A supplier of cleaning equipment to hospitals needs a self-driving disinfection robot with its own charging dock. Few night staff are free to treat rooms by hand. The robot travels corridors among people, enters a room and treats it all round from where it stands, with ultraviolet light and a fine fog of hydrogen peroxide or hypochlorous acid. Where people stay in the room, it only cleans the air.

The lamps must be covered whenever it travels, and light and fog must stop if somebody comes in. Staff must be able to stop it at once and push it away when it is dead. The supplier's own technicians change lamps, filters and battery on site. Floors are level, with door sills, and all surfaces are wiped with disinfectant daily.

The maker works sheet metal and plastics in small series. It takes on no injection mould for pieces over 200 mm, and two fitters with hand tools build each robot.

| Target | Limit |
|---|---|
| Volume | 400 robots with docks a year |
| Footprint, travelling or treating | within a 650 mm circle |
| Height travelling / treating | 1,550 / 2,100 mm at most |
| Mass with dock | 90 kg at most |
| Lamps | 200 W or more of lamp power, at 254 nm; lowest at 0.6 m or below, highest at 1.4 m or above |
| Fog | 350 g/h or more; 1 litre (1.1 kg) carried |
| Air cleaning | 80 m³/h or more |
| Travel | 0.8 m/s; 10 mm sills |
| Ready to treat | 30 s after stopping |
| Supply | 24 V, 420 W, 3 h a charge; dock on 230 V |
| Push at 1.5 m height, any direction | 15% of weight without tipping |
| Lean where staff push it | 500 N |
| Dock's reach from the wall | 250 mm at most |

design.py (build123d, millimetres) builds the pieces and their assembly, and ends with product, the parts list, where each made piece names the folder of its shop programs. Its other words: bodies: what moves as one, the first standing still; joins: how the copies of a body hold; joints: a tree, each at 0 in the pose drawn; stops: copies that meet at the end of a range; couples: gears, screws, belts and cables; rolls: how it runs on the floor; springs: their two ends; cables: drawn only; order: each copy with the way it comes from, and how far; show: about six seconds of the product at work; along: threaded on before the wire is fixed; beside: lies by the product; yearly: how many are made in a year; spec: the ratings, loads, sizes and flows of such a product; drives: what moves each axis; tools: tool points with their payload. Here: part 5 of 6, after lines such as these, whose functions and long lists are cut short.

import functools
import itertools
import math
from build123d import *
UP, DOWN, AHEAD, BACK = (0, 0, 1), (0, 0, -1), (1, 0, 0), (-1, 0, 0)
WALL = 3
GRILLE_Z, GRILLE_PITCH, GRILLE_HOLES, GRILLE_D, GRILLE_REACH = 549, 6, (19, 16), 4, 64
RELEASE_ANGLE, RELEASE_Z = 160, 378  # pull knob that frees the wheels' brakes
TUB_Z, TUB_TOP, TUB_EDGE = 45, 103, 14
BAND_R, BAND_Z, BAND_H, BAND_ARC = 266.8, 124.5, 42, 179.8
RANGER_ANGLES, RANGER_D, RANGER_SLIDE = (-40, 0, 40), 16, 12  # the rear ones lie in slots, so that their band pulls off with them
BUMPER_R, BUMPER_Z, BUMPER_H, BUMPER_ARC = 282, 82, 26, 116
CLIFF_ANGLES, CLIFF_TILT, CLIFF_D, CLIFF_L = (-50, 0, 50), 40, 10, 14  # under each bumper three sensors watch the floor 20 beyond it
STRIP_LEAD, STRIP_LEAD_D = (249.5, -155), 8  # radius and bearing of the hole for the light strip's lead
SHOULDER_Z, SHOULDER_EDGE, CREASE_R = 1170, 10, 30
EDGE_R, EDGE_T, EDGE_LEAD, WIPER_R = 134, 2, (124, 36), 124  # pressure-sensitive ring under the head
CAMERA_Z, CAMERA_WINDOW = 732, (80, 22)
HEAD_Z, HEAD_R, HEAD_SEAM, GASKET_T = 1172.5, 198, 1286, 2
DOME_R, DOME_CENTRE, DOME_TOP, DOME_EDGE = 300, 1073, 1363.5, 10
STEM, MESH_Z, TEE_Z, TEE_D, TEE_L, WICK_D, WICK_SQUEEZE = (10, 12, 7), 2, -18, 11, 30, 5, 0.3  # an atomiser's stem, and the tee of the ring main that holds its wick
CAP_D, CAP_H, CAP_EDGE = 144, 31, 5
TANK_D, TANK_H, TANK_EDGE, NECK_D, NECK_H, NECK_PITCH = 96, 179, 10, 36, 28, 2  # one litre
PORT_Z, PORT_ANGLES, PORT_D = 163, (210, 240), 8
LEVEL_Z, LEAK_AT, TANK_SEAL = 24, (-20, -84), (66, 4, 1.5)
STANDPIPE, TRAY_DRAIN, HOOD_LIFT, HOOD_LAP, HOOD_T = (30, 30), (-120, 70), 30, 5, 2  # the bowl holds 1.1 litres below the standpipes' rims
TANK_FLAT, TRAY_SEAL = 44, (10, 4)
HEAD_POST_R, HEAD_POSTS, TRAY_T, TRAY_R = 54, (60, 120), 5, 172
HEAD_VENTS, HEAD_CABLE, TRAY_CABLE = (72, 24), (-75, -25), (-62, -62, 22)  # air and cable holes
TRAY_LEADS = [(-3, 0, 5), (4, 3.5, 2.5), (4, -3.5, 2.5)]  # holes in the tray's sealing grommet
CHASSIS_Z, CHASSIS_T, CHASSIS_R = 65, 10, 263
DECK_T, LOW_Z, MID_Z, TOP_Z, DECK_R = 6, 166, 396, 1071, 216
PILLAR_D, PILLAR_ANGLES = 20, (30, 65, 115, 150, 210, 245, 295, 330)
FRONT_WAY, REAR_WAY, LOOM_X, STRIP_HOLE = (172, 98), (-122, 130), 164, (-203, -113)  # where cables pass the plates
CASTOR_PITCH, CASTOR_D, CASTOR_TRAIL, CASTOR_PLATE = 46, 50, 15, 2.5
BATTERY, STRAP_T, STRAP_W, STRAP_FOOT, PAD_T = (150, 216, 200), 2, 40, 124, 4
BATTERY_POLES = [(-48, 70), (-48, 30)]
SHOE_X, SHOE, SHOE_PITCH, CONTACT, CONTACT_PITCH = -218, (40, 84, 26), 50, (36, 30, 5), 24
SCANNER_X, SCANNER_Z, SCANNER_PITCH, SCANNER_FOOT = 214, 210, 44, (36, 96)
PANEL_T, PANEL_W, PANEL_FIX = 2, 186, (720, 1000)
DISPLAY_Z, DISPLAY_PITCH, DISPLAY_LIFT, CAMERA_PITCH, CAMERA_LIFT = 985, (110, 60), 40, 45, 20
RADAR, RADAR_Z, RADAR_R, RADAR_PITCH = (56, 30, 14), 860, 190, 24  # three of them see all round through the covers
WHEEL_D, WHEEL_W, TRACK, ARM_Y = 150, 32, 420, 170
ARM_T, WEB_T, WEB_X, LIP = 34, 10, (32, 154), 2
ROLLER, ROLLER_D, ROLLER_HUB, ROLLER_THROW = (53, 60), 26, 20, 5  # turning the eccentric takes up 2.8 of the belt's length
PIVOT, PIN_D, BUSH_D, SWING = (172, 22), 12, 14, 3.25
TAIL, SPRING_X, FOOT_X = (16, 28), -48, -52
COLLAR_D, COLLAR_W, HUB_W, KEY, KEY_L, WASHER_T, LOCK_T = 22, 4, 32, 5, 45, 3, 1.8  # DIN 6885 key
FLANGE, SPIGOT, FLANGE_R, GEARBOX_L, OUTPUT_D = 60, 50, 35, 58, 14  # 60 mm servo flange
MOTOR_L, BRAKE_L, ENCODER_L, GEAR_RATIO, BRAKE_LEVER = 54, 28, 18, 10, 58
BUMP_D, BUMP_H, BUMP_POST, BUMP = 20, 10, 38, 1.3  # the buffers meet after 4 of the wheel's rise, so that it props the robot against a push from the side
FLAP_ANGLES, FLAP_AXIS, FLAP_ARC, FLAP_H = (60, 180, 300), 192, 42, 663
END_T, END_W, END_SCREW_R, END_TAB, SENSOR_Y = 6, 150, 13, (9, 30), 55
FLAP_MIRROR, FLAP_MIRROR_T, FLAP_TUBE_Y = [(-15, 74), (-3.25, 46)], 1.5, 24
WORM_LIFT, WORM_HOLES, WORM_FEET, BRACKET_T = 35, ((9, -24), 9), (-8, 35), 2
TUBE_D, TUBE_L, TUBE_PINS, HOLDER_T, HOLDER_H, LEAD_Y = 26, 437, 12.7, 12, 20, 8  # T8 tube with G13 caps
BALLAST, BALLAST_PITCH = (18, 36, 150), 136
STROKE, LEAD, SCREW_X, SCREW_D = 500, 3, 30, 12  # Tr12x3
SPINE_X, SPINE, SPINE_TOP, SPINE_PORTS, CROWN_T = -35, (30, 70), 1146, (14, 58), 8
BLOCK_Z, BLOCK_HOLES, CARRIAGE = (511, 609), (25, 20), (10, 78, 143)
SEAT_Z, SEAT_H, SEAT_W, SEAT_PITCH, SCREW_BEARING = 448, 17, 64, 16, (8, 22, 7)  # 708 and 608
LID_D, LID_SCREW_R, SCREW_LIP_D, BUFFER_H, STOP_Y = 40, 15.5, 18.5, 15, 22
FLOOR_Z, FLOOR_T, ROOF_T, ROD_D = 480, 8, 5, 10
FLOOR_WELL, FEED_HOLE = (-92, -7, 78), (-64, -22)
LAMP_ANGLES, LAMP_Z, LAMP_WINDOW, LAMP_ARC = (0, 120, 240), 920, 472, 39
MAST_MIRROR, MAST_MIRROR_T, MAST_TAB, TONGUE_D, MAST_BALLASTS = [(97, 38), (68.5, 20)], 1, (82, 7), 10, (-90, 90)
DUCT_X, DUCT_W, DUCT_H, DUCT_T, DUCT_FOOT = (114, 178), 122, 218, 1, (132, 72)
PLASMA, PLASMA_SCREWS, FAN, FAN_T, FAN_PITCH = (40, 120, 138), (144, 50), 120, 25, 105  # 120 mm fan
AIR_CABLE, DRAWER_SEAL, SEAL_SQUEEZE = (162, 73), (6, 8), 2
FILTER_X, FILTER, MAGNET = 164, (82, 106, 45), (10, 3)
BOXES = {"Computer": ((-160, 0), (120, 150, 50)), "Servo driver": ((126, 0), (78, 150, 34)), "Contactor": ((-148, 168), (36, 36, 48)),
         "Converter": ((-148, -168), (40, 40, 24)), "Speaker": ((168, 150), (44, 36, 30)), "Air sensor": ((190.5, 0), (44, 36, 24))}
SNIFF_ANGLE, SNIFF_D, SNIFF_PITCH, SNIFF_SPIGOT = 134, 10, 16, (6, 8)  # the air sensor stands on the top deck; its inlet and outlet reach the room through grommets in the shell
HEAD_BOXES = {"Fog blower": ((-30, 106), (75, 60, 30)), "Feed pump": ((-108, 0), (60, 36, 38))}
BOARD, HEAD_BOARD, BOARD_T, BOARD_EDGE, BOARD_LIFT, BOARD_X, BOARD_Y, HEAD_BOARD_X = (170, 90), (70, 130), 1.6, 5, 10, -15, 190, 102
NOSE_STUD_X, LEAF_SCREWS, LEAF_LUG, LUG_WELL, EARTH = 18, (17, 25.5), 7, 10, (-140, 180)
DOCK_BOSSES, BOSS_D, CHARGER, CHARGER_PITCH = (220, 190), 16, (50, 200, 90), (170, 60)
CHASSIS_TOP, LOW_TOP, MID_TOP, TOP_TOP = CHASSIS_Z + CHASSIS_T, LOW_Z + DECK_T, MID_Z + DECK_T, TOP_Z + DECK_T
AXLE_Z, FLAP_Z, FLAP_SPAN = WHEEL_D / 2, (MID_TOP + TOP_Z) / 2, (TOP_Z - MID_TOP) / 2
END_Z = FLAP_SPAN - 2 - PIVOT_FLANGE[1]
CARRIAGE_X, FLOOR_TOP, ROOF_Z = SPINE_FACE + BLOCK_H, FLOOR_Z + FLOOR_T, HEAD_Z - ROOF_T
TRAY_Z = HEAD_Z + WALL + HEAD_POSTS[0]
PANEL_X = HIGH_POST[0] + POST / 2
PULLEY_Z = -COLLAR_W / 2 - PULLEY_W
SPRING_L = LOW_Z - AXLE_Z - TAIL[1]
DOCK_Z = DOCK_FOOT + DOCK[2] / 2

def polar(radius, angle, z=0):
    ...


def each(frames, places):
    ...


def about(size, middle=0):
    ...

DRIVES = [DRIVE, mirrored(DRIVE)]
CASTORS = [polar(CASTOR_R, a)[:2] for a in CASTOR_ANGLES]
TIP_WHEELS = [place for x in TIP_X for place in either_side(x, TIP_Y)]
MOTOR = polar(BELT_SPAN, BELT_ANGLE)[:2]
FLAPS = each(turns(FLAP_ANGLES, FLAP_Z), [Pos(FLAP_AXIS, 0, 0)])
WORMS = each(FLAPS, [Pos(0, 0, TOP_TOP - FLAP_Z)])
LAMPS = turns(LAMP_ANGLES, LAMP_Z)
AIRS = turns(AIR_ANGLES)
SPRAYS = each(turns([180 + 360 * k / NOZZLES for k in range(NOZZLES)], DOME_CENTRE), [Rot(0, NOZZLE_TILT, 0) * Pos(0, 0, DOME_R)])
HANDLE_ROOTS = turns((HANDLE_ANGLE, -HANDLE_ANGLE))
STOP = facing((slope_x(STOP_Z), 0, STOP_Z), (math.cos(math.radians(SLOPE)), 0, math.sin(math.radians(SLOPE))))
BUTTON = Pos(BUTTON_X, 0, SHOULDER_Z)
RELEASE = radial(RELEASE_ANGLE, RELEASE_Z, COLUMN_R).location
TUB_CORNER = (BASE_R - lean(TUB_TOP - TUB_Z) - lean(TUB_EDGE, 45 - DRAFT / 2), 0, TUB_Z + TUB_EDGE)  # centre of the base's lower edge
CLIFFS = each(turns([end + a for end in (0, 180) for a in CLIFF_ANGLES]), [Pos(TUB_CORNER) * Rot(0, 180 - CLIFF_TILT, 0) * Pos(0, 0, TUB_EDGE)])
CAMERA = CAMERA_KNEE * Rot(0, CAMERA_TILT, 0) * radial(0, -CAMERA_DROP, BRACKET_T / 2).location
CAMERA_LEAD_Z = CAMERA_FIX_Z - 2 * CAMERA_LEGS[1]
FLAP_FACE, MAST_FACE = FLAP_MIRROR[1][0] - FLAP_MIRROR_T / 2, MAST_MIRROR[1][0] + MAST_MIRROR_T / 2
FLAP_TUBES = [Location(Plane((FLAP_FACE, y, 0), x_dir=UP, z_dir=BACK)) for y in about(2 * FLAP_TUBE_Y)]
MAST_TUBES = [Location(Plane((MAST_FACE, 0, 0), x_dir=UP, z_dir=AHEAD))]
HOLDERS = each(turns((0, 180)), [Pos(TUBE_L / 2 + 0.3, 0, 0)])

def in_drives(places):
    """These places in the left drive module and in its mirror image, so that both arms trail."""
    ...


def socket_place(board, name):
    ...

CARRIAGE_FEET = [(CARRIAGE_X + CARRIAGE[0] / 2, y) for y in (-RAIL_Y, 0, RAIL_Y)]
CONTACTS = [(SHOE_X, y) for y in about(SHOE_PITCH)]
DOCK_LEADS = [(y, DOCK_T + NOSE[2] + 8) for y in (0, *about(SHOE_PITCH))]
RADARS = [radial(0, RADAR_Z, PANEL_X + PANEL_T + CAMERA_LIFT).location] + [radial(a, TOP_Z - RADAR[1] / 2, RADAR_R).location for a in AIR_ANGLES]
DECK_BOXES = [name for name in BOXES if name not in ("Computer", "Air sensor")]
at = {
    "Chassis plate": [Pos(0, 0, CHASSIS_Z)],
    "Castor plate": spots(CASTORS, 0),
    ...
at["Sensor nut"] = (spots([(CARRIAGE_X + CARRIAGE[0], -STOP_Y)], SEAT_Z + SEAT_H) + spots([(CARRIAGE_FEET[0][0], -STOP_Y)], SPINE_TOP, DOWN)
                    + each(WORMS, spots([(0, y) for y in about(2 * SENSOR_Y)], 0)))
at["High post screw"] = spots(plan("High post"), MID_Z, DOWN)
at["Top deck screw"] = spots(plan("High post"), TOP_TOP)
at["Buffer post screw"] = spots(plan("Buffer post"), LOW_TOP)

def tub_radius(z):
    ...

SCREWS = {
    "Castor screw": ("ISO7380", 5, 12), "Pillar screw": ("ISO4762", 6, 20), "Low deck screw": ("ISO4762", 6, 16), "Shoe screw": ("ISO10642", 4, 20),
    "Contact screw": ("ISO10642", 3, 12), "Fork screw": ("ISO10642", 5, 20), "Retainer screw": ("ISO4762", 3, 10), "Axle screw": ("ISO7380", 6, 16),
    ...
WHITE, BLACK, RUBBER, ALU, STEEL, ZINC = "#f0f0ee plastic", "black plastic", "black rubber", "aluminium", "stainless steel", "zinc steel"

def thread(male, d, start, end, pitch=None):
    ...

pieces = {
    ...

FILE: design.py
    **{name: {"bought": f"{standard} {'' if standard == 'TAPPING' else 'M'}{d}x{length}", "finish": "blackened steel" if name in ("Band screw", "Handle screw") else STEEL}
       for name, (standard, d, length) in SCREWS.items()},
}
pieces["Reservoir"]["threads"] = [thread(True, NECK_D, (0, 0, TANK_H + NECK_H), (0, 0, TANK_H + 12), NECK_PITCH)]
pieces["Filler cap"]["threads"] = [thread(False, NECK_D, (0, 0, 4), (0, 0, CAP_H - WALL - 5), NECK_PITCH)]
pieces["Dock contact"]["flexible"] = True


def every(*names):
    return [f"{name}-{k + 1}" for name in names for k in range(len(at.get(name, [0])))]


def share(k, count, *names):
    """The copies that belong to the k-th of so many like modules."""
    return [copy for name in names for copies in [every(name)] for copy in copies[k * len(copies) // count:(k + 1) * len(copies) // count]]


def place_of(copy):
    name, _, number = copy.rpartition("-")
    return at.get(name, [Location()])[int(number) - 1]

def xyz(vector):
    return [round(v, 4) for v in vector]


def point(frame, x=0, y=0, z=0):
    return xyz((frame * Pos(x, y, z)).position)


def way_of(frame, way=UP):
    return xyz((frame * Pos(*way)).position - frame.position)


def pairs(first, second, how):
    return [[a, b, how] for a, b in zip(first, second)]


def onto(copies, base, how):
    return [[copy, base, how] for copy in copies]


def lamp_set(k):
    """Ballasts, holders, tubes and their screws: k counts the flaps, and 3 is the mast."""
    return [copy for name, count in (("Ballast", 1), ("Ballast screw", 2), ("Lamp holder", 4), ("Holder screw", 4), ("UV tube", 2))
            for copy in every(name)[k * count:(k + 1) * count if k < 3 else None]]


def named(copies, name):
    return [copy for copy in copies if copy.rpartition("-")[0] == name]


SIDES, ARMS, FLAP_NAMES = ("left", "right"), every("Swing arm", "Right swing arm"), ("left flap", "rear flap", "right flap")
HEAD_COPIES = every("Head bowl", "Head dome", "Head gasket", "Head tray", "Low head post", "High head post", "Dome screw", "Tray screw", "Atomiser board", "Reservoir", "Tank barb",
                    "Level sensor", "Tank pad", "Nozzle", "Nozzle ring", "Atomiser", "Nozzle screw", "Tray insert", "Board insert", "Tray seal", "Tank seal", "Tray grommet", "Standpipe", "Leak sensor",
                    "Hood standoff", "Board hood", "Barb grommet", "Feed tee", "Wick", *HEAD_BOXES) + share(2, 3, "Board standoff", "Board screw")
SMALL, MIDDLE, LARGE = every("Small grommet"), every("Feed grommet"), every("Large grommet")
LOW_GROMMETS, MID_GROMMETS, PANEL_GROMMETS, ROOF_GROMMETS = MIDDLE[1:] + LARGE[:2], SMALL[:2] + MIDDLE[:1] + LARGE[2:], SMALL[2:5], SMALL[5:]
bodies = {
    "frame": ["Chassis plate-1"],
    "mast": every("Rail block", "Carriage", "Carriage screw", "Gusset", "Gusset screw", "Lead nut", "Nut screw", "Mast floor", "Floor screw", "Mast rod", "Rod foot screw", "Rod top screw",
                  "Mast shell", "Mast roof", "Mast reflector", "Reflector nut", "Roof screw") + lamp_set(3) + HEAD_COPIES + ROOF_GROMMETS,
    "filler cap": ["Filler cap-1"],
    "lift screw": every("Lead screw", "Lock nut", "Coupling", "Hand wheel", "Hand wheel screw", "Lift motor shaft", "Thrust bearing inner", "Top bearing inner"),
}
joints = [
    {"name": "lift", "type": "slide", "on": "frame", "moves": "mast", "at": [CARRIAGE_X, 0, BLOCK_Z[0]], "axis": UP, "range": [0, STROKE]},
    {"name": "lift screw", "type": "hinge", "on": "frame", "moves": "lift screw", "at": [SCREW_X, 0, SEAT_Z], "axis": UP},
    {"name": "filler cap", "type": "screw", "on": "mast", "moves": "filler cap", "at": [0, 0, DOME_TOP], "axis": UP, "pitch": NECK_PITCH, "range": [0, 8 * 360], "comes_out": True},
]
couples = [{"follows": "lift screw", "drive": "lift", "ratio": -360 / LEAD, "between": ["Lead screw-1", "Lead nut-1"], "unit": True}]
drives = [{"joint": "lift", "by": ["Lift motor-1", "Lift motor shaft-1"], "rated": 300, "peak": 600, "speed": 25, "brake": True}]
stops = [{"joint": "lift", "at": 0, "between": ["Mast floor-1", "Lift buffer-1"]}, {"joint": "lift", "at": STROKE, "between": ["Carriage-1", "Lift buffer-2"]}]
springs = []

for k, side in enumerate(SIDES):
    arm, axis, n = f"{side} arm", (0, 1, 0), k + 1
    spot = lambda *place: point(in_drives([Pos(*place)])[k])
    bodies[arm] = [ARMS[k]] + share(k, 2, "Pivot bush", "Hub bearing outer", "Outer spacer", "Hub retainer", "Retainer screw", "Gearbox case", "Gearbox screw",
                                    "Drive motor", "Drive brake", "Drive encoder", "Motor screw", "Drive belt", "Tension hub", "Tension screw", "Arm buffer")
    bodies[f"{side} roller"] = [f"Tension roller-{n}"]
    bodies[f"{side} wheel"] = share(k, 2, "Wheel", "Axle", "Axle key", "Axle pulley", "Hub bearing inner", "Inner spacer", "Axle washer", "Axle lock", "Axle screw")
    bodies[f"{side} pulley"] = share(k, 2, "Gearbox output", "Motor pulley", "Pulley washer", "Pulley lock", "Pulley screw")
    bodies[f"{side} rotor"] = share(k, 2, "Drive rotor", "Gearbox input")
    joints += [{"name": arm, "type": "hinge", "on": "frame", "moves": arm, "at": spot(*PIVOT, ARM_T / 2), "axis": axis, "range": [-SWING, BUMP]},
               {"name": f"{side} wheel", "type": "hinge", "on": arm, "moves": f"{side} wheel", "at": spot(0, 0, ARM_Y - TRACK / 2), "axis": axis},
               {"name": f"{side} pulley", "type": "hinge", "on": arm, "moves": f"{side} pulley", "at": spot(*MOTOR, WEB_T), "axis": axis},
               {"name": f"{side} roller", "type": "hinge", "on": arm, "moves": f"{side} roller", "at": spot(*ROLLER, PULLEY_Z / 2), "axis": axis},
               {"name": f"{side} rotor", "type": "hinge", "on": arm, "moves": f"{side} rotor", "at": spot(*MOTOR, WEB_T + GEARBOX_L), "axis": axis}]
    couples += [{"follows": f"{side} pulley", "drive": f"{side} wheel", "between": [f"Motor pulley-{n}", f"Axle pulley-{n}"], "belt": f"Drive belt-{n}"},
                {"follows": f"{side} rotor", "drive": f"{side} pulley", "ratio": GEAR_RATIO, "between": [f"Gearbox input-{n}", f"Gearbox output-{n}"], "unit": True}]
    drives.append({"joint": f"{side} wheel", "by": [f"Drive motor-{n}", f"Drive rotor-{n}"], "rated": 7, "peak": 14, "speed": 720, "brake": True})
    stops += [{"joint": arm, "at": BUMP, "between": [f"Arm buffer-{n}", f"Deck buffer-{n}"]}, {"joint": arm, "at": -SWING, "between": [ARMS[k], f"Droop pad-{n}"]}]
    springs.append({"copy": f"Suspension spring-{n}", "from": [arm, spot(SPRING_X, TAIL[1], ARM_T / 2)], "to": ["frame", spot(SPRING_X, TAIL[1] + SPRING_L, ARM_T / 2)]})
    bodies[f"{side} drawer"] = share(k, 2, "Filter drawer", "Filter", "Drawer magnet")
    joints.append({"name": f"{side} drawer", "type": "slide", "on": "frame", "moves": f"{side} drawer", "at": point(AIRS[k], FILTER_X, 0, MID_TOP), "axis": way_of(AIRS[k], AHEAD),
                   "range": [0, 110], "comes_out": True})

for k, (x, y) in enumerate(CASTORS):
    fork, roller = f"castor {k + 1}", f"castor wheel {k + 1}"
    bodies[fork], bodies[roller] = [f"Castor fork-{k + 1}"], [f"Castor wheel-{k + 1}"]
    joints += [{"name": fork, "type": "hinge", "on": "frame", "moves": fork, "at": [x, y, CHASSIS_Z - 5], "axis": UP},
               {"name": roller, "type": "hinge", "on": fork, "moves": roller, "at": [x - CASTOR_TRAIL, y, CASTOR_D / 2], "axis": (0, 1, 0)}]

for k, place in enumerate(at["Anti-tip wheel"]):
    roller = f"anti-tip wheel {k + 1}"
    bodies[roller] = [f"Anti-tip wheel-{k + 1}"]
    joints.append({"name": roller, "type": "hinge", "on": "frame", "moves": roller, "at": point(place), "axis": (0, 1, 0)})

for k, (name, frame) in enumerate(zip(FLAP_NAMES, FLAPS)):
    bodies[name] = share(k, 3, "Flap skin", "Flap reflector", "Flap end", "Flap end screw", "Flap pivot", "Pivot screw", "Flag screw", "Pivot shim", "Pivot spacer", "Pivot sleeve", "Flap bearing inner", "Flap clutch", "Flap motor shaft") + lamp_set(k)
    joints.append({"name": name, "type": "hinge", "on": "frame", "moves": name, "at": point(frame), "axis": UP, "range": [0, 180]})
    drives.append({"joint": name, "by": [f"Flap motor-{k + 1}", f"Flap motor shaft-{k + 1}"], "rated": 1.5, "peak": 2.5, "speed": 30, "brake": True})
    stops += [{"joint": name, "at": angle, "between": [f"Flap end-{2 * k + 2}", f"Flap stop-{k + 1}"]} for angle in (0, 180)]

twice = lambda copies: [copy for copy in copies for _ in range(2)]
joins = [
    *onto(every("Droop pad"), "Chassis plate-1", "glue"), *onto(every("Board support"), "Low deck-1", "glue"), ["Battery pad-1", "Battery strap-1", "glue"],
    *pairs(every("Pillar pin"), twice(every("Pillar")), "press"), ["Shoe magnet-1", "Contact shoe-1", "press"],
    *onto(every("Chassis grommet"), "Chassis plate-1", "press"), *onto(LOW_GROMMETS, "Low deck-1", "press"), *onto(MID_GROMMETS, "Mid deck-1", "press"),
    *onto(PANEL_GROMMETS, "Instrument panel-1", "press"), *onto(ROOF_GROMMETS, "Mast roof-1", "press"), *pairs(every("Pivot sleeve"), every("Flap pivot")[::2], "press"),
    *pairs(every("Fan cowl", "Drawer seal"), 2 * every("Plasma module"), "glue"), *pairs(every("Drawer seal"), every("Air duct"), "glue"), ["Tray seal-1", "Head bowl-1", "glue"],
    *onto(every("Tray insert", "Board insert"), "Head tray-1", "press"),  # knurled inserts, melted in
    *pairs(every("Pivot bush"), twice(ARMS), "press"), *pairs(every("Hub bearing inner"), twice(every("Axle")), "press"),
    *pairs(every("Gearbox input"), every("Drive rotor"), "clamp"), *onto(["Lift motor shaft-1", "Lead screw-1"], "Coupling-1", "clamp"),
    ["Top bearing outer-1", "Crown plate-1", "press"], ["Top bearing inner-1", "Lead screw-1", "press"],
    *pairs(every("Flap pivot")[1::2] + every("Flap motor shaft"), 2 * every("Flap clutch"), "clamp"),
    *pairs(every("Flap bearing outer"), ["Mid deck-1", "Top deck-1"] * 3, "press"), *onto(every("Flap stop"), "Top deck-1", "press"),
    *pairs(every("Flap bearing inner"), every("Flap pivot"), "glue"),  # a sliding fit with removable retaining compound: nothing is pressed through the balls or the flap
    *pairs(every("Flap end"), twice(every("Flap skin")), "glue"), *pairs(every("Reflector nut"), twice(every("Mast reflector")), "press"),
    *pairs(every("Lamp holder"), twice(every("UV tube")), "clamp"),  # the holder's contact springs grip the pins
    *pairs(every("Drawer magnet"), every("Filter drawer"), "glue"), *pairs(every("Filter"), every("Filter drawer"), "rests"),
    *onto(every("Fascia stud"), "Instrument panel-1", "press"), *onto(every("Nose stud", "Earth stud"), "Dock back-1", "press"),  # the studs' ribbed heads clinch into the sheet
    *onto(every("Fascia lug"), "Fascia-1", "glue"),
    *pairs(every("Shell block"), twice(["Left shell-1", "Right shell-1"]), "glue"), ["Mast wiper-1", "Shoulder-1", "glue"],
    *[[copy, f"Band-{k // 3 + 1}", "press"] for k, copy in enumerate(every("Ranger"))],
    *onto(every("Bumper", "Bumper switch", "Light strip"), "Base shell-1", "glue"), *onto(every("Cliff sensor"), "Base shell-1", "press"),
    ["Head gasket-1", "Head bowl-1", "glue"], ["Tank pad-1", "Head dome-1", "glue"], *onto(every("Barb grommet"), "Reservoir-1", "press"), ["Level sensor-1", "Reservoir-1", "clamp"],
    *pairs(every("Tank barb"), every("Barb grommet"), "press"), *pairs(every("Atomiser"), every("Nozzle"), "press"), *pairs(every("Feed tee"), every("Atomiser"), "press"),
    *onto(every("Standpipe", "Leak sensor"), "Head bowl-1", "glue"),  # the low posts' studs pass the bowl's floor in sealant
    ["Tank seal-1", "Reservoir-1", "press"], ["Tray grommet-1", "Head tray-1", "press"], ["Safety edge-1", "Shoulder-1", "glue"], ["Reed switch-1", "Dock nose-1", "glue"],
    *onto(every("Dock receiver"), "Battery cover-1", "press"), *onto(every("Service insert")[:6], "Left shell-1", "press"), *onto(every("Service insert")[6:], "Right shell-1", "press"),
    *pairs(every("Handle pin"), twice(every("Handle block")), "press"), *onto(every("Port grommet"), "Left shell-1", "press"),
    *onto(every("Dock boss", "Dock lamp"), "Dock case-1", "glue"), *onto(every("Beacon"), "Dock case-1", "press"), ["Mains inlet-1", "Dock case-1", "snap"],
]


def put(copies, way=UP, travel=100):
    return [{"put": copies, "from": xyz(way), "travel": travel}]


def fit(copies, travel=60, way=UP):
    """Copies that come in along an axis of their own, as screws do: a step for each direction."""
    steps = {}
    for copy in copies:
        steps.setdefault(tuple(way_of(place_of(copy), way)), []).append(copy)
    return [step for direction, some in steps.items() for step in put(some, direction, travel)]


def group(name, steps, way=UP, travel=300):
    """Built aside, then put in as one."""
    return [{"group": name, "steps": steps}, *put([f"@{name}"], way, travel)]


def tube_steps(copies):
    """A tube comes down its holders' slots and locks with a quarter turn."""
    return [{**put([copy], way_of(place_of(copy)), 60)[0], "turn": {"at": point(place_of(copy)), "axis": UP, "angle": 90}} for copy in copies]


def lamp_steps(k):
    copies = lamp_set(k)
    return fit(named(copies, "Lamp holder")) + fit(named(copies, "Holder screw"), 20) + fit(named(copies, "Ballast"), 20, AHEAD) + fit(named(copies, "Ballast screw"), 20)


def drive_steps(k):
    mine = lambda *names: share(k, 2, *names)
    inward, outward = way_of(DRIVES[k]), way_of(DRIVES[k], DOWN)
    bearings = [[outer, inner] for outer, inner in zip(mine("Hub bearing outer"), mine("Hub bearing inner"))]
    return [*put([ARMS[k]]), *fit(mine("Pivot bush")), *put(bearings[0], inward), *put(mine("Outer spacer", "Inner spacer"), inward), *put(bearings[1], inward),
            *put(mine("Hub retainer"), inward), *fit(mine("Retainer screw")), *put(mine("Axle"), outward), *fit(mine("Axle key"), 30, AHEAD),
            *put(mine("Gearbox case", "Gearbox output", "Gearbox input"), inward), *fit(mine("Gearbox screw")),
            *put(mine("Drive motor", "Drive rotor", "Drive brake", "Drive encoder"), inward), *fit(mine("Motor screw"), 130),
            *group(f"belt {k + 1}", [*put(mine("Axle pulley", "Motor pulley")), {"put": mine("Drive belt"), "in_place": "wound"}], outward, 100),  # an endless belt, laid over the loose pulleys
            *fit(mine("Pulley washer")), *fit(mine("Pulley lock")), *fit(mine("Pulley screw")), *put(mine("Tension hub", "Tension roller"), outward), *fit(mine("Tension screw")),
            *put(mine("Wheel"), outward), *fit(mine("Axle washer")), *fit(mine("Axle lock")), *fit(mine("Axle screw")), *fit(mine("Arm buffer")),
            *put(mine("Pivot fork"), DOWN), *fit(mine("Pivot pin"), 90), *fit(mine("Pivot clip"), 30, BACK)]


def flap_steps(k):
    mine = lambda *names: share(k, 3, *names)
    return [*put(mine("Flap reflector")), *lamp_steps(k), *fit(mine("Flap end")), *fit(mine("Flap end screw"), 20), *fit(mine("Flap pivot")), *fit(mine("Pivot screw", "Flag screw")),
            *fit(mine("Pivot shim", "Pivot spacer", "Pivot sleeve")), *fit(mine("Flap skin"), 60, AHEAD), *tube_steps(named(lamp_set(k), "UV tube"))]


def flap_bearing_steps(end):
    """The lower (0) or the upper (1) bearings are pressed into their deck by the flange of the outer ring."""
    return [step for k in range(3) for step in put(share(2 * k + end, 6, "Flap bearing outer", "Flap bearing inner"))]


lift_steps = [
    *put(["Spine-1"]), *put(share(0, 2, "Rail", "Rail block"), AHEAD), *put(share(1, 2, "Rail", "Rail block"), AHEAD), *fit(every("Rail screw")),
    *put(["Carriage-1"], AHEAD), *fit(every("Carriage screw")), *put(every("Gusset"), AHEAD), *fit(every("Gusset screw")),
    *put(["Mast floor-1"], DOWN, 120), *fit(every("Floor screw"), 120), *put(every("Mast rod")), *fit(every("Rod foot screw"), 120),
    *group("bearing seat", [*put(["Bearing seat-1"]), *put(share(0, 2, "Thrust bearing outer", "Thrust bearing inner")), *put(share(1, 2, "Thrust bearing outer", "Thrust bearing inner")),
                            *put(["Bearing lid-1"]), *fit(every("Lid screw")), *put(["Lift buffer-1", "Lift switch-1"]), *fit(["Sensor nut-1"])], DOWN, 100),
    *fit(every("Seat screw"), 100), *put(["Lead screw-1", "Lead nut-1"], UP, 760), *fit(every("Nut screw"), 700), *put(["Lock nut-1"], DOWN), *put(["Coupling-1"], DOWN),
    *put(["Hand wheel-1"], DOWN), *fit(["Hand wheel screw-1"]),
    *group("crown", [*put(["Crown plate-1"]), *put(every("Top bearing outer", "Top bearing inner")), *put(["Lift buffer-2", "Lift switch-2"], DOWN), *fit(["Sensor nut-2"])]), *fit(every("Crown screw")),
]
order = [
    *put(["Chassis plate-1"]),
    *[step for k in range(len(PILLAR_ANGLES)) for step in group(f"pillar {k + 1}", [*put([f"Pillar-{k + 1}"]), *put(share(k, len(PILLAR_ANGLES), "Pillar pin"), DOWN)])],
    *put(every("Droop pad", "Chassis grommet")), *fit(every("Pillar screw"), 100),
    *group("contacts", [*put(["Contact shoe-1"]), *put(every("Contact plate", "Shoe magnet"), DOWN), *fit(every("Contact screw")), *put(every("Contact lug")[:2]), *fit(every("Lug screw"))], DOWN, 100),
    *fit(every("Shoe screw"), 120),
    *[step for k, side in enumerate(SIDES) for step in group(f"{side} drive", drive_steps(k))], *fit(every("Fork screw"), 100), *put(every("Suspension spring")),
    *[step for k in range(len(CASTORS)) for step in put(share(k, len(CASTORS), "Castor plate", "Castor fork", "Castor wheel"), DOWN)], *fit(every("Castor screw"), 100),
    *[step for k in range(len(TIP_WHEELS)) for step in put(share(k, len(TIP_WHEELS), "Anti-tip fork", "Anti-tip wheel"), DOWN)], *fit(every("Anti-tip screw"), 100),
    *group("low deck", [*put(["Low deck-1"]), *fit(every("Buffer post")), *fit(every("Buffer post screw")), *fit(every("Deck buffer")),
                        *put(every("Low post") + LOW_GROMMETS), *fit(every("Low post screw"))]), *fit(every("Low deck screw"), 250),
    *group("strap", [*put(["Battery strap-1"]), *put(["Battery pad-1"], DOWN, 120)]), *fit(every("Strap screw"), 250),
    *put(every(*DECK_BOXES), UP, 250), *fit(every("Box screw")[2:], 250),
    *put(every("Board standoff")[:8] + every("Board support"), UP, 250), *put(["Power board-1", "Motion board-1"], UP, 250), *fit(every("Board screw")[:8], 250),
    *group("scanner", [*put(["Scanner bracket-1"]), *put(["Laser scanner-1"]), *fit(every("Scanner screw"))]), *fit(every("Scanner bracket screw"), 250),
    *put(every("Shroud standoff"), UP, 250), *put(["Scanner shroud-1"], UP, 200), *fit(every("Shroud screw"), 200),
    *group("column", [*put(["Mid deck-1"]), *flap_bearing_steps(0), *put(MID_GROMMETS), *put(every("Lift motor", "Lift motor shaft"), DOWN), *fit(every("Lift motor screw")), *group("lift", lift_steps), *fit(every("Spine screw"), 150),
                      *put(every("High post"), UP, 800), *fit(every("High post screw"), 150)]), *fit(every("Mid deck screw"), 800),
    *put(["Mast shell-1"], UP, 720),
    *group("upper lamps", [*put(["Mast roof-1"]), *fit(ROOF_GROMMETS),
                           *[step for k in range(3) for step in group(f"reflector {k + 1}", [
                               *put(share(k, 3, "Mast reflector")), *fit(share(k, 3, "Reflector nut"), 20),
                               *fit(every("Lamp holder")[12 + 2 * k:14 + 2 * k]), *fit(every("Holder screw")[12 + 2 * k:14 + 2 * k]),
                               *(fit(every("Ballast")[3:], 30, AHEAD) + fit(every("Ballast screw")[6:]) if k == 0 else [])], DOWN)],
                           *fit(every("Roof screw"))], UP, 720),
    *fit(every("Rod top screw")), *tube_steps(every("UV tube")[6:]),
    *[step for k, side in enumerate(SIDES) for step in group(f"{side} air cleaner", [
        *put(share(k, 2, "Air duct")), *fit(share(k, 2, "Plasma module"), 80, AHEAD), *fit(share(k, 2, "Plasma screw")), *fit(share(k, 2, "Air fan")), *fit(share(k, 2, "Fan screw")),
        *fit(share(k, 2, "Fan cowl")), *put(share(k, 2, "Drawer seal"), DOWN)], UP, 800)],
    *fit(every("Duct screw"), 800),
    *[step for k, name in enumerate(FLAP_NAMES) for step in group(name, flap_steps(k), UP, 820)],
    *put(every("Slot nut")[::2], UP, 480), *put(every("Slot nut")[1::2], UP, 200),
    *group("top deck", [*put(["Top deck-1"]), *put(every("Flap stop")), *put(every("Presence sensor")[1:], DOWN), *fit(every("Presence screw"))], UP, 120), *fit(every("Top deck screw"), 120), *flap_bearing_steps(1),
    *put(["Guide ring-1"], UP, 120), *fit(every("Guide washer"), 120), *fit(every("Guide screw"), 120), *fit(every("Flap clutch"), 120),
    *[step for k, name in enumerate(FLAP_NAMES) for step in group(f"{name} drive", [
        *put(share(k, 3, "Flap bracket")), *put(share(k, 3, "Flap motor", "Flap motor shaft")), *fit(share(k, 3, "Flap motor screw"))], UP, 120)],
    *fit(every("Flap bracket screw"), 120), *put(every("Flap switch", "Cover standoff"), UP, 120),
    *fit(every("Sensor nut")[2:], 120),
    *group("instruments", [*put(["Instrument panel-1"]), *fit(every("Fascia stud"), 20, DOWN), *fit(PANEL_GROMMETS),
                           *group("camera", [*put(["Camera bracket-1"]), *fit(every("Camera standoff")[:2]), *fit(every("Camera nut")),
                                             *fit(["Depth camera-1"]), *fit(every("Camera screw"))], AHEAD, 100),
                           *group("front presence sensor", [*put(["Presence sensor-1"]), *fit(every("Camera standoff")[2:])], AHEAD, 100),
                           *group("display", [*put(["Display-1"]), *fit(every("Display standoff"))], AHEAD, 100), *fit(every("Instrument screw"))], AHEAD, 150),
    *fit(every("Panel screw"), 120),
    *group("left shell", [*put(["Left shell-1"]), *fit(share(0, 2, "Shell block"), 60, BACK), *fit(every("Service insert")[:6] + every("Port grommet"), 20),
                          *fit(every("Release bush", "Release knob"), 80), *fit(["Switch nut-3"])], (0, 1, 0), 350),
    *group("right shell", [*put(["Right shell-1"]), *fit(share(1, 2, "Shell block"), 60, BACK), *fit(every("Service insert")[6:], 20)], (0, -1, 0), 350), *fit(every("Shell block screw"), 120),
    {"put": ["Air sensor-1"], "path": [xyz(polar(-12, SNIFF_ANGLE)), [0, 0, 120]]}, *fit(every("Air sensor screw"), 120),
    *fit(every("Skirt standoff"), 100),
    *group("base shell", [*put(["Base shell-1"]), *fit(every("Cliff sensor")), *fit(every("Bumper switch"), 200, AHEAD), *fit(every("Bumper"), 200, AHEAD), *put(["Light strip-1"], DOWN)], DOWN, 150),
    *put(["Under skirt-1"], DOWN), *fit(every("Skirt screw")),
    {"put": ["Battery-1"], "path": [[-100, 0, 0], [0, 0, TUB_TOP + 3 - CHASSIS_TOP], [-280, 0, 0]]},
    {"group": "computer", "steps": [*put(["Computer shelf-1"]), *put(["Computer-1"]), *fit(every("Box screw")[:2])]}, {"put": ["@computer"], "path": [[0, 0, 10], [-250, 0, 0]]}, *fit(every("Shelf screw")),
    *fit(["Band-1"], 300, AHEAD), *fit(share(0, 2, "Ranger")), *group("rear band", [*put(["Band-2"]), *fit(share(1, 2, "Ranger"))], BACK), *fit(every("Band screw")),
    *group("battery cover", [*put(["Battery cover-1"]), *fit(every("Dock receiver"))], BACK), *fit(every("Battery cover screw")), *fit(["Service cover-1"], 80, AHEAD), *fit(every("Service screw")),
    *[step for k, side in enumerate(SIDES) for step in group(f"{side} drawer", [
        *put(share(k, 2, "Filter drawer")), *fit(share(k, 2, "Drawer magnet"), 30, DOWN), *put(share(k, 2, "Filter"))], way_of(AIRS[k], AHEAD), 200)],
    {"group": "fascia", "steps": [*put(["Fascia-1"]), *put(every("Fascia lug"), BACK)]}, {"put": ["@fascia"], "path": [[0, 0, 11], [150, 0, 0]]}, *fit(every("Fascia nut"), 150),
    *put(["Handle-1"], BACK, 300),
    *[step for k, side in enumerate(SIDES) for step in (
        {"group": f"{side} handle block", "steps": [*put(share(k, 2, "Handle block")), *fit(share(k, 2, "Handle pin"))]},
        {"put": [f"@{side} handle block"], "path": [way_of(HANDLE_ROOTS[k], (-14, 0, 0)), [0, 0, 120]]})],
    *fit(every("Handle screw"), 80), *fit(every("Handle block screw"), 120), *put(every("Antenna"), UP, 120),
    *group("shoulder", [*put(["Shoulder-1"]), *put(["Mast wiper-1"], DOWN, 150), *fit(every("Stop switch", "Stop button"), 80), *fit(["Power button-1"]), *fit(every("Switch nut")[:2]),
                        *put(["Safety edge-1"])], UP, 150),
    *fit(every("Cover screw")),
    *put(["Head bowl-1"]), *put(every("Standpipe", "Leak sensor", "Low head post", "Tray seal", "Head gasket"), UP, 150),
    *group("reservoir", [*put(["Reservoir-1"]), *put(["Level sensor-1"], DOWN)]),
    *group("head tray", [*put(["Head tray-1"]), *put(every("Tray insert", "Board insert", "Tray grommet")),
                         *put(every(*HEAD_BOXES)), *fit(every("Tray screw")), *put(share(2, 3, "Board standoff")), *put(["Atomiser board-1"]),
                         *put(every("Hood standoff")), *put(["Board hood-1"]), *fit(share(2, 3, "Board screw"))]),
    *put(["Tank seal-1"], UP, 180), *put(every("High head post"), UP, 180),
    *[step for k, port in enumerate(at["Tank barb"]) for step in group(f"port {k + 1}", [*put([f"Barb grommet-{k + 1}"]), *fit([f"Tank barb-{k + 1}"])], way_of(port), 60)],
    *group("dome", [*put(["Head dome-1"]), *put(["Tank pad-1"], DOWN), *fit(every("Atomiser", "Nozzle ring")), *fit(every("Nozzle")), *fit(every("Nozzle screw")),
                    *[step for k, spray in enumerate(SPRAYS) for step in group(f"wick {k + 1}", [*put([f"Feed tee-{k + 1}"]), *fit([f"Wick-{k + 1}"])], way_of(spray, DOWN), 60)]]),
    *fit(every("Dome screw")), *put(["Filler cap-1"]),
    *group("dock", [*put(["Dock back-1"]), *put(every("Nose stud"), DOWN), *put(["Earth stud-1"], BACK), *fit(["Earth lug-1"]), *fit(["Earth nut-1"]),
                    *fit(every("Charger", "Dock supply"), 200), *fit(every("Charger screw")),
                    {"group": "dock case", "steps": [*put(["Dock case-1"]), *put(every("Dock boss"), BACK, 120), *fit(every("Beacon", "Mains inlet")), *fit(["Dock lamp-1"], 20, DOWN)]},
                    {"put": ["@dock case"], "path": [[NOSE_STUD_X - 3, 0, 0], [0, 0, 26], [220, 0, 0]]},
                    *fit(every("Dock screw")), *put(["Dock nose-1"], UP, 270), *fit(every("Nose nut"), 270), *put(["Reed switch-1"]),
                    *[step for n in (1, 2) for step in group(f"leaf {n}", [
                        *put([f"Dock contact-{n}"]), *put([f"Contact lug-{n + 2}"]), *fit([f"Terminal screw-{n}"]), *fit([f"Terminal nut-{n}"])], UP, 100)], *fit(every("Leaf screw"))], BACK),
]


# ---- Cables and hoses ----

RED, GREY, HOSE = "red rubber", "grey rubber", "clear"
GALLERY = itertools.cycle(range(320, 361, 4))  # heights at which cables cross under the mid deck
LOOM = iter([(LOOM_X + x, y) for y in (-8, -3, 3, 8) for x in (-6, 0, 6)])


def lead(d, *way, frame=Location(), finish=RUBBER):
    """A cable through its corners, each bent as widely as there is room for; a body's name holds for the corners after it."""
    body, corners = "frame", []
    for item in way:
        if isinstance(item, str):
            body = item
        else:
            corners.append((body, Vector(point(frame, *item))))
    legs = [b - a for (_, a), (_, b) in zip(corners, corners[1:])]
    turn = [0, *(math.tan(math.radians(a.get_angle(b)) / 2) for a, b in zip(legs, legs[1:])), 0]
    room = [(leg.length - 0.5) / (a + b + 1e-6) for leg, a, b in zip(legs, turn, turn[1:])]
    through = [[corners[0][0], xyz(corners[0][1]), xyz(legs[0].normalized())]]
    for k, (body, corner) in enumerate(corners[1:-1], 1):
        back = turn[k] * min(5 * d, room[k - 1], room[k])
        sides = ((-1, legs[k - 1]), (1, legs[k])) if back > 0.2 else ((0, legs[k]),)
        through += [[body, xyz(corner + leg.normalized() * side * back), xyz(leg.normalized())] for side, leg in sides]
    return {"d": d, "finish": finish, "through": through + [[corners[-1][0], xyz(corners[-1][1]), xyz(legs[-1].normalized())]]}


def level(place, z):
    return (place[0], place[1], z)


def plug(board, name):
    """A socket on a board and the way up from it; over the outer rows the shell leans in."""
    x, y, z = point(at[board][0], *socket_place(board, name), BOARD_T)
    return [(x, y, z)] + ([(x, y, z + 45), (x, math.copysign(BOARD_Y - 5, y), z + 95)] if abs(y) > BOARD_Y else [])


def power(name):
    return plug("Power board", name)


def motion(name):
    return plug("Motion board", name)


def lid(name, x=0, y=0):
    """A terminal on top of a boxed unit."""
    return [tuple(point(at[name][0], x, y, {**BOXES, **HEAD_BOXES}[name][1][2]))]


def across(d, start, end, *via, z=None, **more):
    """Up from one end, over everything by way of some corners, and down to the other; both ends are given from their terminals."""
    z = z or next(GALLERY)
    return lead(d, *start, *(level(p, z) for p in (start[-1], *via, end[-1])), *reversed(end), **more)


def riser(*top):
    """Down the front of the column, behind the instrument panel."""
    lane = next(LOOM)
    return [*top[:-1], level(lane, top[-1]), level(lane, MID_Z - 5)]


def arc(radius, z, start, end, step=45):
    """Corners round the axis between two bearings, the short way."""
    span = (end - start + 180) % 360 - 180
    count = int(abs(span) // step) + 1
    return [polar(radius, start + span * k / count, z) for k in range(1, count)]


def bearing(place):
    return math.degrees(math.atan2(place[1], place[0]))


def turned(k, *corners):
    """The corners of one half of the base; the other half is the same, turned round."""
    return [((-1) ** k * x, (-1) ** k * y, z) for x, y, z in corners]


def sided(k, *corners):
    """The corners on the left, or their mirror image on the right."""
    return [(x, (-1) ** k * y, z) for x, y, z in corners]


def sideways(way, y):
    """From the pin of a socket that lies so far off its middle."""
    return [(corner[0], corner[1] + y, corner[2]) for corner in way]


def hooded(name):
    """From a socket of the atomiser board, out sideways under its hood."""
    x, y, z = plug("Atomiser board", name)[0]
    side, height = math.copysign(1, y - 1), z + 17 + abs(y) / 6
    return [(x, y, z), (x, y, height), (x - 5 + (HEAD_BOARD_X - x) / 3, side * (HEAD_BOARD[1] / 2 + 3 * HOOD_LAP), height)]


def mast_loop(x, z):
    """Up the spine's back, tied there, and through a hanging loop that the whole stroke takes up."""
    y = FEED_HOLE[1]
    return [(x, y, MID_Z - 5), (x, y, z), (x - 4, 30, z), (x - 4, 30, z - 330), (x - 14, y - 3, z - 330), "mast"]


# Supply rails
#   Battery rail: LiFePO4 pack 25.6 V, 50 A fuse. It is charged at 29.2 V 10 A through an ideal diode and a 15 A fuse, so also when it is flat or the robot is off,
#     and the robot's contacts are dead away from the dock
#   System rail: 24 V, 7.5 A fuse, behind the relay that the power button holds: converter, motion board (2 A), scanner and presence sensors (1 A), stop circuit (1 A)
#   Drive rail: 24 V 25 A from the contactor, whose coil is in series with the stop button's first contact and a transistor of the motion board: servo driver (20 A),
#     the motion board's bridges (5 A) and the three relays below; so the button, or the controller when it finds a rail live that should be dead, cuts drives, light, plasma and fog
#   Run line: 24 V through the stop button's second contact: the air relay's coil, the servo driver's enable and the presence loop
#   Presence loop: the three presence sensors' contacts in series. It feeds the coils of the lamp and fog relays and the lamp transistor's gate; the controller reads it,
#     and starts nothing again by itself once it has opened
#   Lamp rail: 24 V 11 A through a transistor and the lamp relay in series, 4 A for each flap and 5 A for the mast. Either cuts it alone, and each is tried alone before a run.
#     The relay closes first, without current; the transistor then ramps the ballasts up in 15 ms
#   Air rail: 24 V 2.4 A from the air relay (4 A).  Fog rail: 24 V 1.2 A from the fog relay (2 A); should it weld, the head goes on answering on CAN, and the contactor is dropped
#   12 V 5 A from the converter for the computer; 5 V from the computer's USB ports; 5 V and 3.3 V made on the motion and atomiser boards
#   Dock: 5 V 2 A from a mains supply of its own for the beacons and the lamp; the reed switch enables the charger when the robot's magnet stands over its end
# Drivers, inputs and their cables
#   Wheel motors (4.2 A, 8.4 A peak), brakes and encoders: servo driver, 2 x 15 A; a motor, a brake and an encoder cable each
#   Release knob: a Bowden cable to each brake's lever; its contact breaks the servo driver's enable
#   Lift motor (1.7 A, 3.4 A peak) with encoder, and the two lift switches: motion board, 3.6 A bridge; lift cable, switch leads
#   Safety edge: motion board; a finger in a lamp window or under the head presses it, and the lift runs back up. Should it fail, the bridge's 0.5 A going down gives 175 N
#   Flap motors (0.2 A, 0.6 A peak) with encoders and two switches each: motion board, 3.6 A bridges; one flap cable each
#   Rangers and bumper switches: motion board, RS-485 and one input each; front and rear chain.  Light strip, air sensor and dock receivers: motion board; a lead each
#   Cliff sensors: motion board, RS-485; one chain round the base shell. Full speed is allowed only ahead, over floor that the camera has seen; elsewhere and in reverse 0.3 m/s,
#     which stops in 50, and within 300 of anything that scanner or rangers see 0.1 m/s, which stops within the bumper's give
#   Stop button and power button: power board; a lead each.  Presence sensors: power board; a cable each.  Fans and plasma modules: air rail; one air cable a side
#   Contactor's coil, lamp transistor and the presence loop's state: the guard cable between the two boards
#   Ballasts: lamp rail; a cable through each flap's lower pivot and one through the mast's loop
#   Atomisers, blower, pump, level and leak sensors: atomiser board, fed with the fog rail and CAN through the mast's loop
#   Scanner: 24 V from the power board, and a data cable to the computer.  Camera, display, speaker and antennas: computer; a cable each
RANGER_R, (FRONT_X, FRONT_Y), (REAR_X, REAR_Y), FLAT_Z, UNDER_Z = BAND_R + WALL - 18, FRONT_WAY, REAR_WAY, CHASSIS_TOP + 12, CHASSIS_Z - 10
cables = [
    *[across(5, [(x, y, CHASSIS_TOP + BATTERY[2] + 8)], sideways(power("battery"), side * 3.6), z=z, finish=finish)
      for (x, y), side, z, finish in zip(BATTERY_POLES, (-1, 1), (312, 320), (RUBBER, RED))],
    across(9, power("contactor"), lid("Contactor"), z=262),
    across(3, power("coil"), lid("Contactor", 0, 12), z=250),
    across(7, power("servo"), lid("Servo driver", -25, 30), (40, 85)),
    across(6, power("motion"), motion("power"), (65, 60), (65, -60)),
    across(4, power("guard"), motion("guard"), (62, 90), (62, -90), z=300, finish=GREY),
    across(4, power("converter"), lid("Converter"), (-45, 90), (-45, -85), (-125, -95)),
    across(4, lid("Converter", -10), lid("Computer", 12, -65), z=255),
    across(4, motion("computer"), lid("Computer", 45, -65), (-50, -90), finish=GREY),
    across(4, motion("servo"), lid("Servo driver", -25, -30), finish=GREY),
    across(3, riser(*lid("Air sensor", -12), level(lid("Air sensor", -12)[0], 1151), *arc(156, 1151, SNIFF_ANGLE, 10), 1151), motion("air sensor"), (60, -90), finish=GREY),
    across(3, [*lid("Speaker"), (168, 150, 230), (112, 85, 230)], lid("Computer", 45, 60)),
    across(4, [(SCANNER_X - 30, -20, SCANNER_Z + 20), (145, -20, SCANNER_Z + 20)], lid("Computer", 45, -50), finish=GREY),
    across(3, [(SCANNER_X - 30, 20, SCANNER_Z + 20), (145, 20, SCANNER_Z + 20)], power("scanner"), finish=RED),
    *[across(4, [(x + 4, y, CHASSIS_Z - SHOE[2] + LOCK_T), (x, y, FLAT_Z + 2 - y / 10), (-200, REAR_Y - 8 + y / 7, FLAT_Z + 2 - y / 10), (REAR_X, REAR_Y + y / 7, FLAT_Z)], sideways(power("charge"), y / 7), (-110, 168), finish=finish)
      for (x, y), finish in zip(CONTACTS, (RUBBER, RED))],
    across(2.5, [polar(STRIP_LEAD[0], -150, TUB_Z - 1.5), polar(STRIP_LEAD[0], STRIP_LEAD[1] + 0.8, TUB_Z - 4), polar(STRIP_LEAD[0] - 3, STRIP_LEAD[1] - 1.4, UNDER_Z), level(STRIP_HOLE, UNDER_Z),
                 level(STRIP_HOLE, FLAT_Z), (REAR_X, -REAR_Y - 3, FLAT_Z)], motion("strip"), (-110, -168)),
    *[lead(2.5, point(a, 0, 5, -10), *arc(TUB_CORNER[0] + 3, UNDER_Z, bearing(point(a)), bearing(point(b)), 12), point(b, 0, -5, -10), finish=GREY) for a, b in zip(CLIFFS, CLIFFS[1:])],
    across(2.5, [point(CLIFFS[-1], 0, 0, -CLIFF_L), polar(238, -131, UNDER_Z + 4), *((STRIP_HOLE[0], STRIP_HOLE[1] - 3, z) for z in (UNDER_Z, FLAT_Z + 3)), (REAR_X + 4, -REAR_Y - 3, FLAT_Z + 3)],
           motion("cliff sensors"), (-110, -162), finish=GREY),
    across(5, [(SCREW_X + 12, -12, MID_Z - 100), (SCREW_X + 25, -40, MID_Z - 100), (SCREW_X + 25, -80, MID_Z - 70)], motion("lift"), z=360),
    across(2.5, riser((CARRIAGE_X + CARRIAGE[0], -STOP_Y, FLOOR_Z - 24), (CARRIAGE_X + CARRIAGE[0], -STOP_Y, SEAT_Z - 10), (SCREW_X, -50, SEAT_Z - 10), SEAT_Z - 10), motion("low switch"), (40, -90), finish=GREY),
    across(2.5, [(CARRIAGE_FEET[0][0], -STOP_Y, SPINE_TOP + 9), (CARRIAGE_FEET[0][0], -STOP_Y, SPINE_TOP + 19), (-58, -5, SPINE_TOP + 19), (-58, -5, FLOOR_Z + 20), (FEED_HOLE[0], FEED_HOLE[1] + 6, FLOOR_Z - 20)],
           motion("high switch"), finish=GREY),
    across(4, riser(point(CAMERA), point(CAMERA, 0, 0, -12), (PANEL_X - 16, 0, CAMERA_LEAD_Z), CAMERA_Z - 40), lid("Computer", 45, -35), (30, -40)),

    across(4, riser((PANEL_X + PANEL_T + DISPLAY_LIFT, 0, DISPLAY_Z), (PANEL_X - 20, 0, DISPLAY_Z), DISPLAY_Z - 60), lid("Computer", 45, -20), (30, -40)),
    across(3, riser(point(RADARS[0]), (PANEL_X - 14, 0, RADAR_Z), RADAR_Z - 60), power("presence"), (50, 85), finish=GREY),
    across(4, [point(STOP, 0, 0, -42), point(STOP, 0, 0, -56), level(point(STOP, 0, 0, -56), MID_Z - 5)], power("stop")),
    across(3, riser(point(BUTTON, 0, 10, -24), polar(160, 160, 1146), *arc(152, 1146, 160, 10), 1146), power("button"), (-50, 100), (-60, 157)),
    across(2.5, riser(level(EDGE_LEAD, SHOULDER_Z), level(EDGE_LEAD, 1130), 1100), motion("safety edge"), (45, -80), finish=GREY),
    across(2.5, [point(RELEASE, 0, -6, -42), point(RELEASE, 0, -6, -70)], lid("Servo driver", -25, 10), (-60, 55), (60, 45), z=RELEASE_Z - 30, finish=GREY),
]

for k, side in enumerate(SIDES):
    arm, (x, z), sign = f"{side} arm", (MOTOR[0], AXLE_Z + MOTOR[1]), (-1) ** k
    back, under = ARM_Y - WEB_T - GEARBOX_L - MOTOR_L, LOW_Z - 16
    motor = [arm, *sided(k, (x + FLANGE / 2 - 1, back + 12, z), (FRONT_X - 8, back + 12, z)), "frame", *sided(k, (FRONT_X - 8, FRONT_Y - 2, z + 25))]
    cables.append(across(6, motor, lid("Servo driver", 16, 50 * sign), z=235))
    for d, y, r, dx, dy, terminal in ((3, back - BRAKE_L / 2, 28, 0, -9, 0), (4, back - BRAKE_L - ENCODER_L / 2, 24, 8, -5, -16)):
        start = [arm, *sided(k, (x + 0.8 * r, y, z + 0.6 * r), (x + 45, y, under)), "frame", *sided(k, (FRONT_X + dx, FRONT_Y + dy, under))]
        cables.append(across(d, start, lid("Servo driver", terminal, 50 * sign), z=243))
    bowden = [arm, *sided(k, (x + BRAKE_LEVER, back - 2, z)), "frame", *sided(k, (FRONT_X, FRONT_Y + 7, z), (FRONT_X, FRONT_Y + 7, 226), (105, 96, 226), (105, 96, RELEASE_Z), (-40, 96, RELEASE_Z))]
    cables.append(lead(5, *bowden, point(RELEASE, -4 * sign, 0, -110), point(RELEASE, -4 * sign, 0, -42)))
    middle = ([(RANGER_R, 0, BAND_Z), (215, 0, BAND_Z), (FRONT_X + 8, -FRONT_Y - 4, 135)], [(-RANGER_R, 0, BAND_Z), (-226, 0, BAND_Z), (-226, -45, FLAT_Z + 10), (-195, 10 - REAR_Y, FLAT_Z + 10), (REAR_X, 3 - REAR_Y, FLAT_Z + 10)])[k]
    cables.append(across(3, middle, motion(("front rangers", "rear rangers")[k]), ((115, -158), (-110, -168))[k], z=None if k else 215, finish=GREY))
    for a in RANGER_ANGLES[::2]:
        cables.append(lead(3, *turned(k, polar(RANGER_R, a, BAND_Z), polar(230, a, BAND_Z), polar(234, a / 2, BAND_Z), polar(230, a / 40, BAND_Z), polar(RANGER_R, a / 40, BAND_Z)), finish=GREY))
    cables.append(lead(2.5, *turned(k, (tub_radius(BUMPER_Z) + 0.1, 0, BUMPER_Z), (235, 0, BUMPER_Z), (235, 0, BAND_Z - 5), (RANGER_R, 0, BAND_Z - 5)), finish=GREY))
    receiver = [point(at["Dock receiver"][k], 0, rise, -depth) for rise, depth in ((0, 12), (0, 35), (55, 35), (85, 83))]
    cables.append(across(2.5, receiver, motion(f"{side} receiver"), (-50, -90), *[(-55, -157)][k:], finish=GREY))
    out, near = 2 * k - 1, lambda *corner: point(AIRS[k], *corner)
    x, y, high = AIR_CABLE[0], out * AIR_CABLE[1], TOP_Z - RADAR[1] / 2
    cables += [across(3, [near(x + 2, out * PLASMA[1] / 2, GRILLE_Z), near(x + 2, y, GRILLE_Z)], power(f"{side} air"), *[(-45, -90)][:k]),
               lead(2.5, (x - 2, out * PLASMA[1] / 2, GRILLE_Z), (x - 2, y + out * 4, GRILLE_Z), (DUCT_X[1] + 1.4, y + out * 4, GRILLE_Z), (DUCT_X[1] + 1.4, out * FAN / 2, GRILLE_Z), frame=AIRS[k]),
               across(2.5, [near(x, y, TOP_Z), near(x, y, GRILLE_Z + 100), near(x - 3, y, GRILLE_Z + 50)], lid("Computer", 28, -40 * out), (-30, -80 * out)),
               across(3, [near(RADAR_R, 0, high), near(x, 0, high), near(x, y + 3 * out, high - 90)], power("presence"), *[(-30, 0)][:k], finish=GREY)]

for k, (name, frame, angle) in enumerate(zip(FLAP_NAMES, FLAPS, FLAP_ANGLES)):
    side, z = (-1, -1, 1)[k], TOP_TOP + WORM_LIFT + 12.5
    can = [point(WORMS[k], -46, side * y, z - TOP_TOP) for y in (12.2, 45)]
    cables.append(across(4, riser(*can, *([polar(150, 130, 1141), *arc(150, 1141, 130, 10)] if k == 1 else []), 1141 if k == 1 else z), motion(name), (45, -80)))
    cables += [lead(2.5, (0, y, 15), (0, y, WORM_LIFT + 11), (0, math.copysign(16, y), WORM_LIFT + 11), frame=WORMS[k], finish=GREY) for y in about(2 * SENSOR_Y)]
    x, foot = FLAP_FACE + FLAP_MIRROR_T + 11, FLAP_Z - END_Z
    inside = [point(frame, x, 0, -BALLAST[2] / 2), point(frame, x, 0, 90 - END_Z), point(frame, 0, 0, 40 - END_Z), polar(FLAP_AXIS, angle, foot - 10)]
    cables.append(across(4, [name, *inside, "frame", polar(FLAP_AXIS, angle, foot - 35)], power(name), *([], [(-45, 80)], [(55, -150), (60, 90)])[k], z=340 + 4 * k))
    for holder in each(FLAP_TUBES, HOLDERS):
        end = point(holder, HOLDER_T / 2, LEAD_Y)
        cables.append(lead(2.5, name, (x, end[1] / 3, math.copysign(BALLAST[2] / 2, end[2])), (x, end[1] / 3, end[2] / 2), (x, *end[1:]), end, frame=frame, finish=GREY))

TRAY_WAYS = [(TRAY_CABLE[0] + x, TRAY_CABLE[1] + y) for x, y, d in TRAY_LEADS]
BALLAST_X = MAST_FACE - MAST_MIRROR_T - BALLAST[0] / 2
# Both ends of a tube go to one ballast: the lower one feeds the front tube, the upper one the other two. The leads to the far ends pass beside the other ballast
for k, lamp in enumerate(LAMPS):
    middle, x, y = LAMP_Z + MAST_BALLASTS[k > 0], BALLAST_X + (-2 if k else 4), (6, 12, -12)[k]
    for holder in each([lamp], each(MAST_TUBES, HOLDERS)):
        end, behind = point(holder, HOLDER_T / 2, LEAD_Y), point(holder, HOLDER_T / 2, LEAD_Y, -12)
        up = math.copysign(1, end[2] - middle)
        way = [(x, y, middle + up * BALLAST[2] / 2)]
        if up * (middle - LAMP_Z) < 0:
            way += [(x, math.copysign(BALLAST[1] / 2 + 4, y), LAMP_Z + up * z) for z in (5, MAST_BALLASTS[1] + BALLAST[2] / 2 + 10)]
        way += [(x, y, end[2]), (35, 3.6 * y, end[2]), (-10, 3.6 * y, end[2])] if k else []
        cables.append(lead(2.5, "mast", *way, behind, end, finish=GREY))
cables += [
    lead(4, "mast", *[(BALLAST_X, 0, LAMP_Z + z) for z in about(2 * MAST_BALLASTS[1] - BALLAST[2])]),
    lead(5, *power("mast"), (0, 150, 330), level(FEED_HOLE, 330), *mast_loop(FEED_HOLE[0] + 3, 900)[1:], (-75, FEED_HOLE[1] - 3, 1100), (-70, -43, 1125), (25, -43, 1125), (BALLAST_X, -6, 1125), (BALLAST_X, -6, LAMP_Z + MAST_BALLASTS[1] + BALLAST[2] / 2)),
    across(5, [*power("mast"), (-8, 150, 338), (FEED_HOLE[0] - 3, FEED_HOLE[1], 338), *mast_loop(FEED_HOLE[0] - 3, 908)[1:], level(HEAD_CABLE, 1130), level(HEAD_CABLE, TRAY_Z - 19),
               level(TRAY_WAYS[0], TRAY_Z - 19)], hooded("feed"), (0, -75), z=1310),
    across(2.5, ["mast", point(at["Level sensor"][0], TANK_FLAT + 2, -14, 6), *(level(p, HEAD_Z + WALL + LEVEL_Z) for p in ((70, -60), (45, -95), TRAY_WAYS[1]))],
           hooded("level"), (-70, 30), (-30, 75), z=1294, finish=GREY),
    across(2.5, ["mast", level(LEAK_AT, HEAD_Z + WALL + 8), level(LEAK_AT, TRAY_Z - 25), level(TRAY_WAYS[2], TRAY_Z - 25)], hooded("leak"), (-70, 30), (-30, 75), z=1298, finish=GREY),
    across(2.5, ["mast", *lid("Feed pump", 15, 8)], hooded("pump"), (-40, 72), z=1302),
    across(2.5, ["mast", *lid("Fog blower")], hooded("blower"), z=1296),
]
# The pump draws through a dip tube and sends twice what the atomisers can take round one ring main, through all nine tees and back into the reservoir.
# The flow sweeps air and oxygen out, and a wick in each tee lifts the liquid to its mesh, whatever the floor's slope
DIP, RETURN = at["Tank barb"]
RING = [spray * Pos(0, 0, TEE_Z) for spray in SPRAYS[2:] + SPRAYS[:2]]
BIGHT_Z = TRAY_Z + 20
barb = lambda tee, side: [point(tee, 0, side * y) for y in (TEE_L / 2, TEE_L / 2 + 18)]
cables += [
    lead(5, "mast", point(DIP, 0, 0, -11), point(DIP, 0, 0, -30), point(DIP, 0, WALL + 2 - PORT_Z, -30), finish=HOSE),
    lead(5, "mast", point(DIP, 0, 0, 12), point(DIP, 0, 0, 32), level(lid("Feed pump", -10, 8)[0], 1305), *lid("Feed pump", -10, 8), finish=HOSE),
    *[lead(5, "mast", *barb(a, 1), *reversed(barb(b, -1)), finish=HOSE) for a, b in zip(RING, RING[1:])],
]
# The ring's two hoses and each atomiser's lead double back in a loose bight, so that the dome can be laid beside the bowl while they are plugged in
cables += [
    lead(5, "mast", point(at["Feed pump"][0], -10, -HEAD_BOXES["Feed pump"][1][1] / 2, BIGHT_Z - TRAY_Z - TRAY_T), *(polar(r, a, BIGHT_Z) for r, a in ((122, 215), (116, 260), (114, 300), (160, 300), (165, 265), (152, 222))),
         polar(152, 222, 1312), *reversed(barb(RING[0], -1)), finish=HOSE),
    lead(5, "mast", *barb(RING[-1], 1), polar(120, 255, 1326), polar(122, 290, 1326), polar(124, 335, 1326), polar(66, 335, 1333), polar(76, 300, 1338), polar(100, 270, 1338),
         point(RETURN, 0, 0, 42), point(RETURN, 0, 0, 12), finish=HOSE),
]
for k, spray in enumerate(SPRAYS):
    start, end, z = hooded(f"atomiser {k + 1}"), point(spray, STEM[0] / 2, 0, -8), 1292 + 3 * k
    away = math.copysign(80, (bearing(end) - bearing(start[-1]) + 180) % 360 - 180)
    bight = [*(polar(80, bearing(end) + away * part, z) for part in (0, 0.5, 1)), polar(160, bearing(end) + away, 1294), polar(150, bearing(end) + away / 2, 1294)]
    cables.append(lead(2, "mast", *start, level(start[-1], z), *arc(80, z, bearing(start[-1]), bearing(end)), *bight, point(spray, 18, 0, -34), point(spray, 18, 0, -8), end, finish=RED))

CHARGER_TOP, LEAF_Z = DOCK_Z - 20 + CHARGER[2] / 2, DOCK_LEADS[0][1]
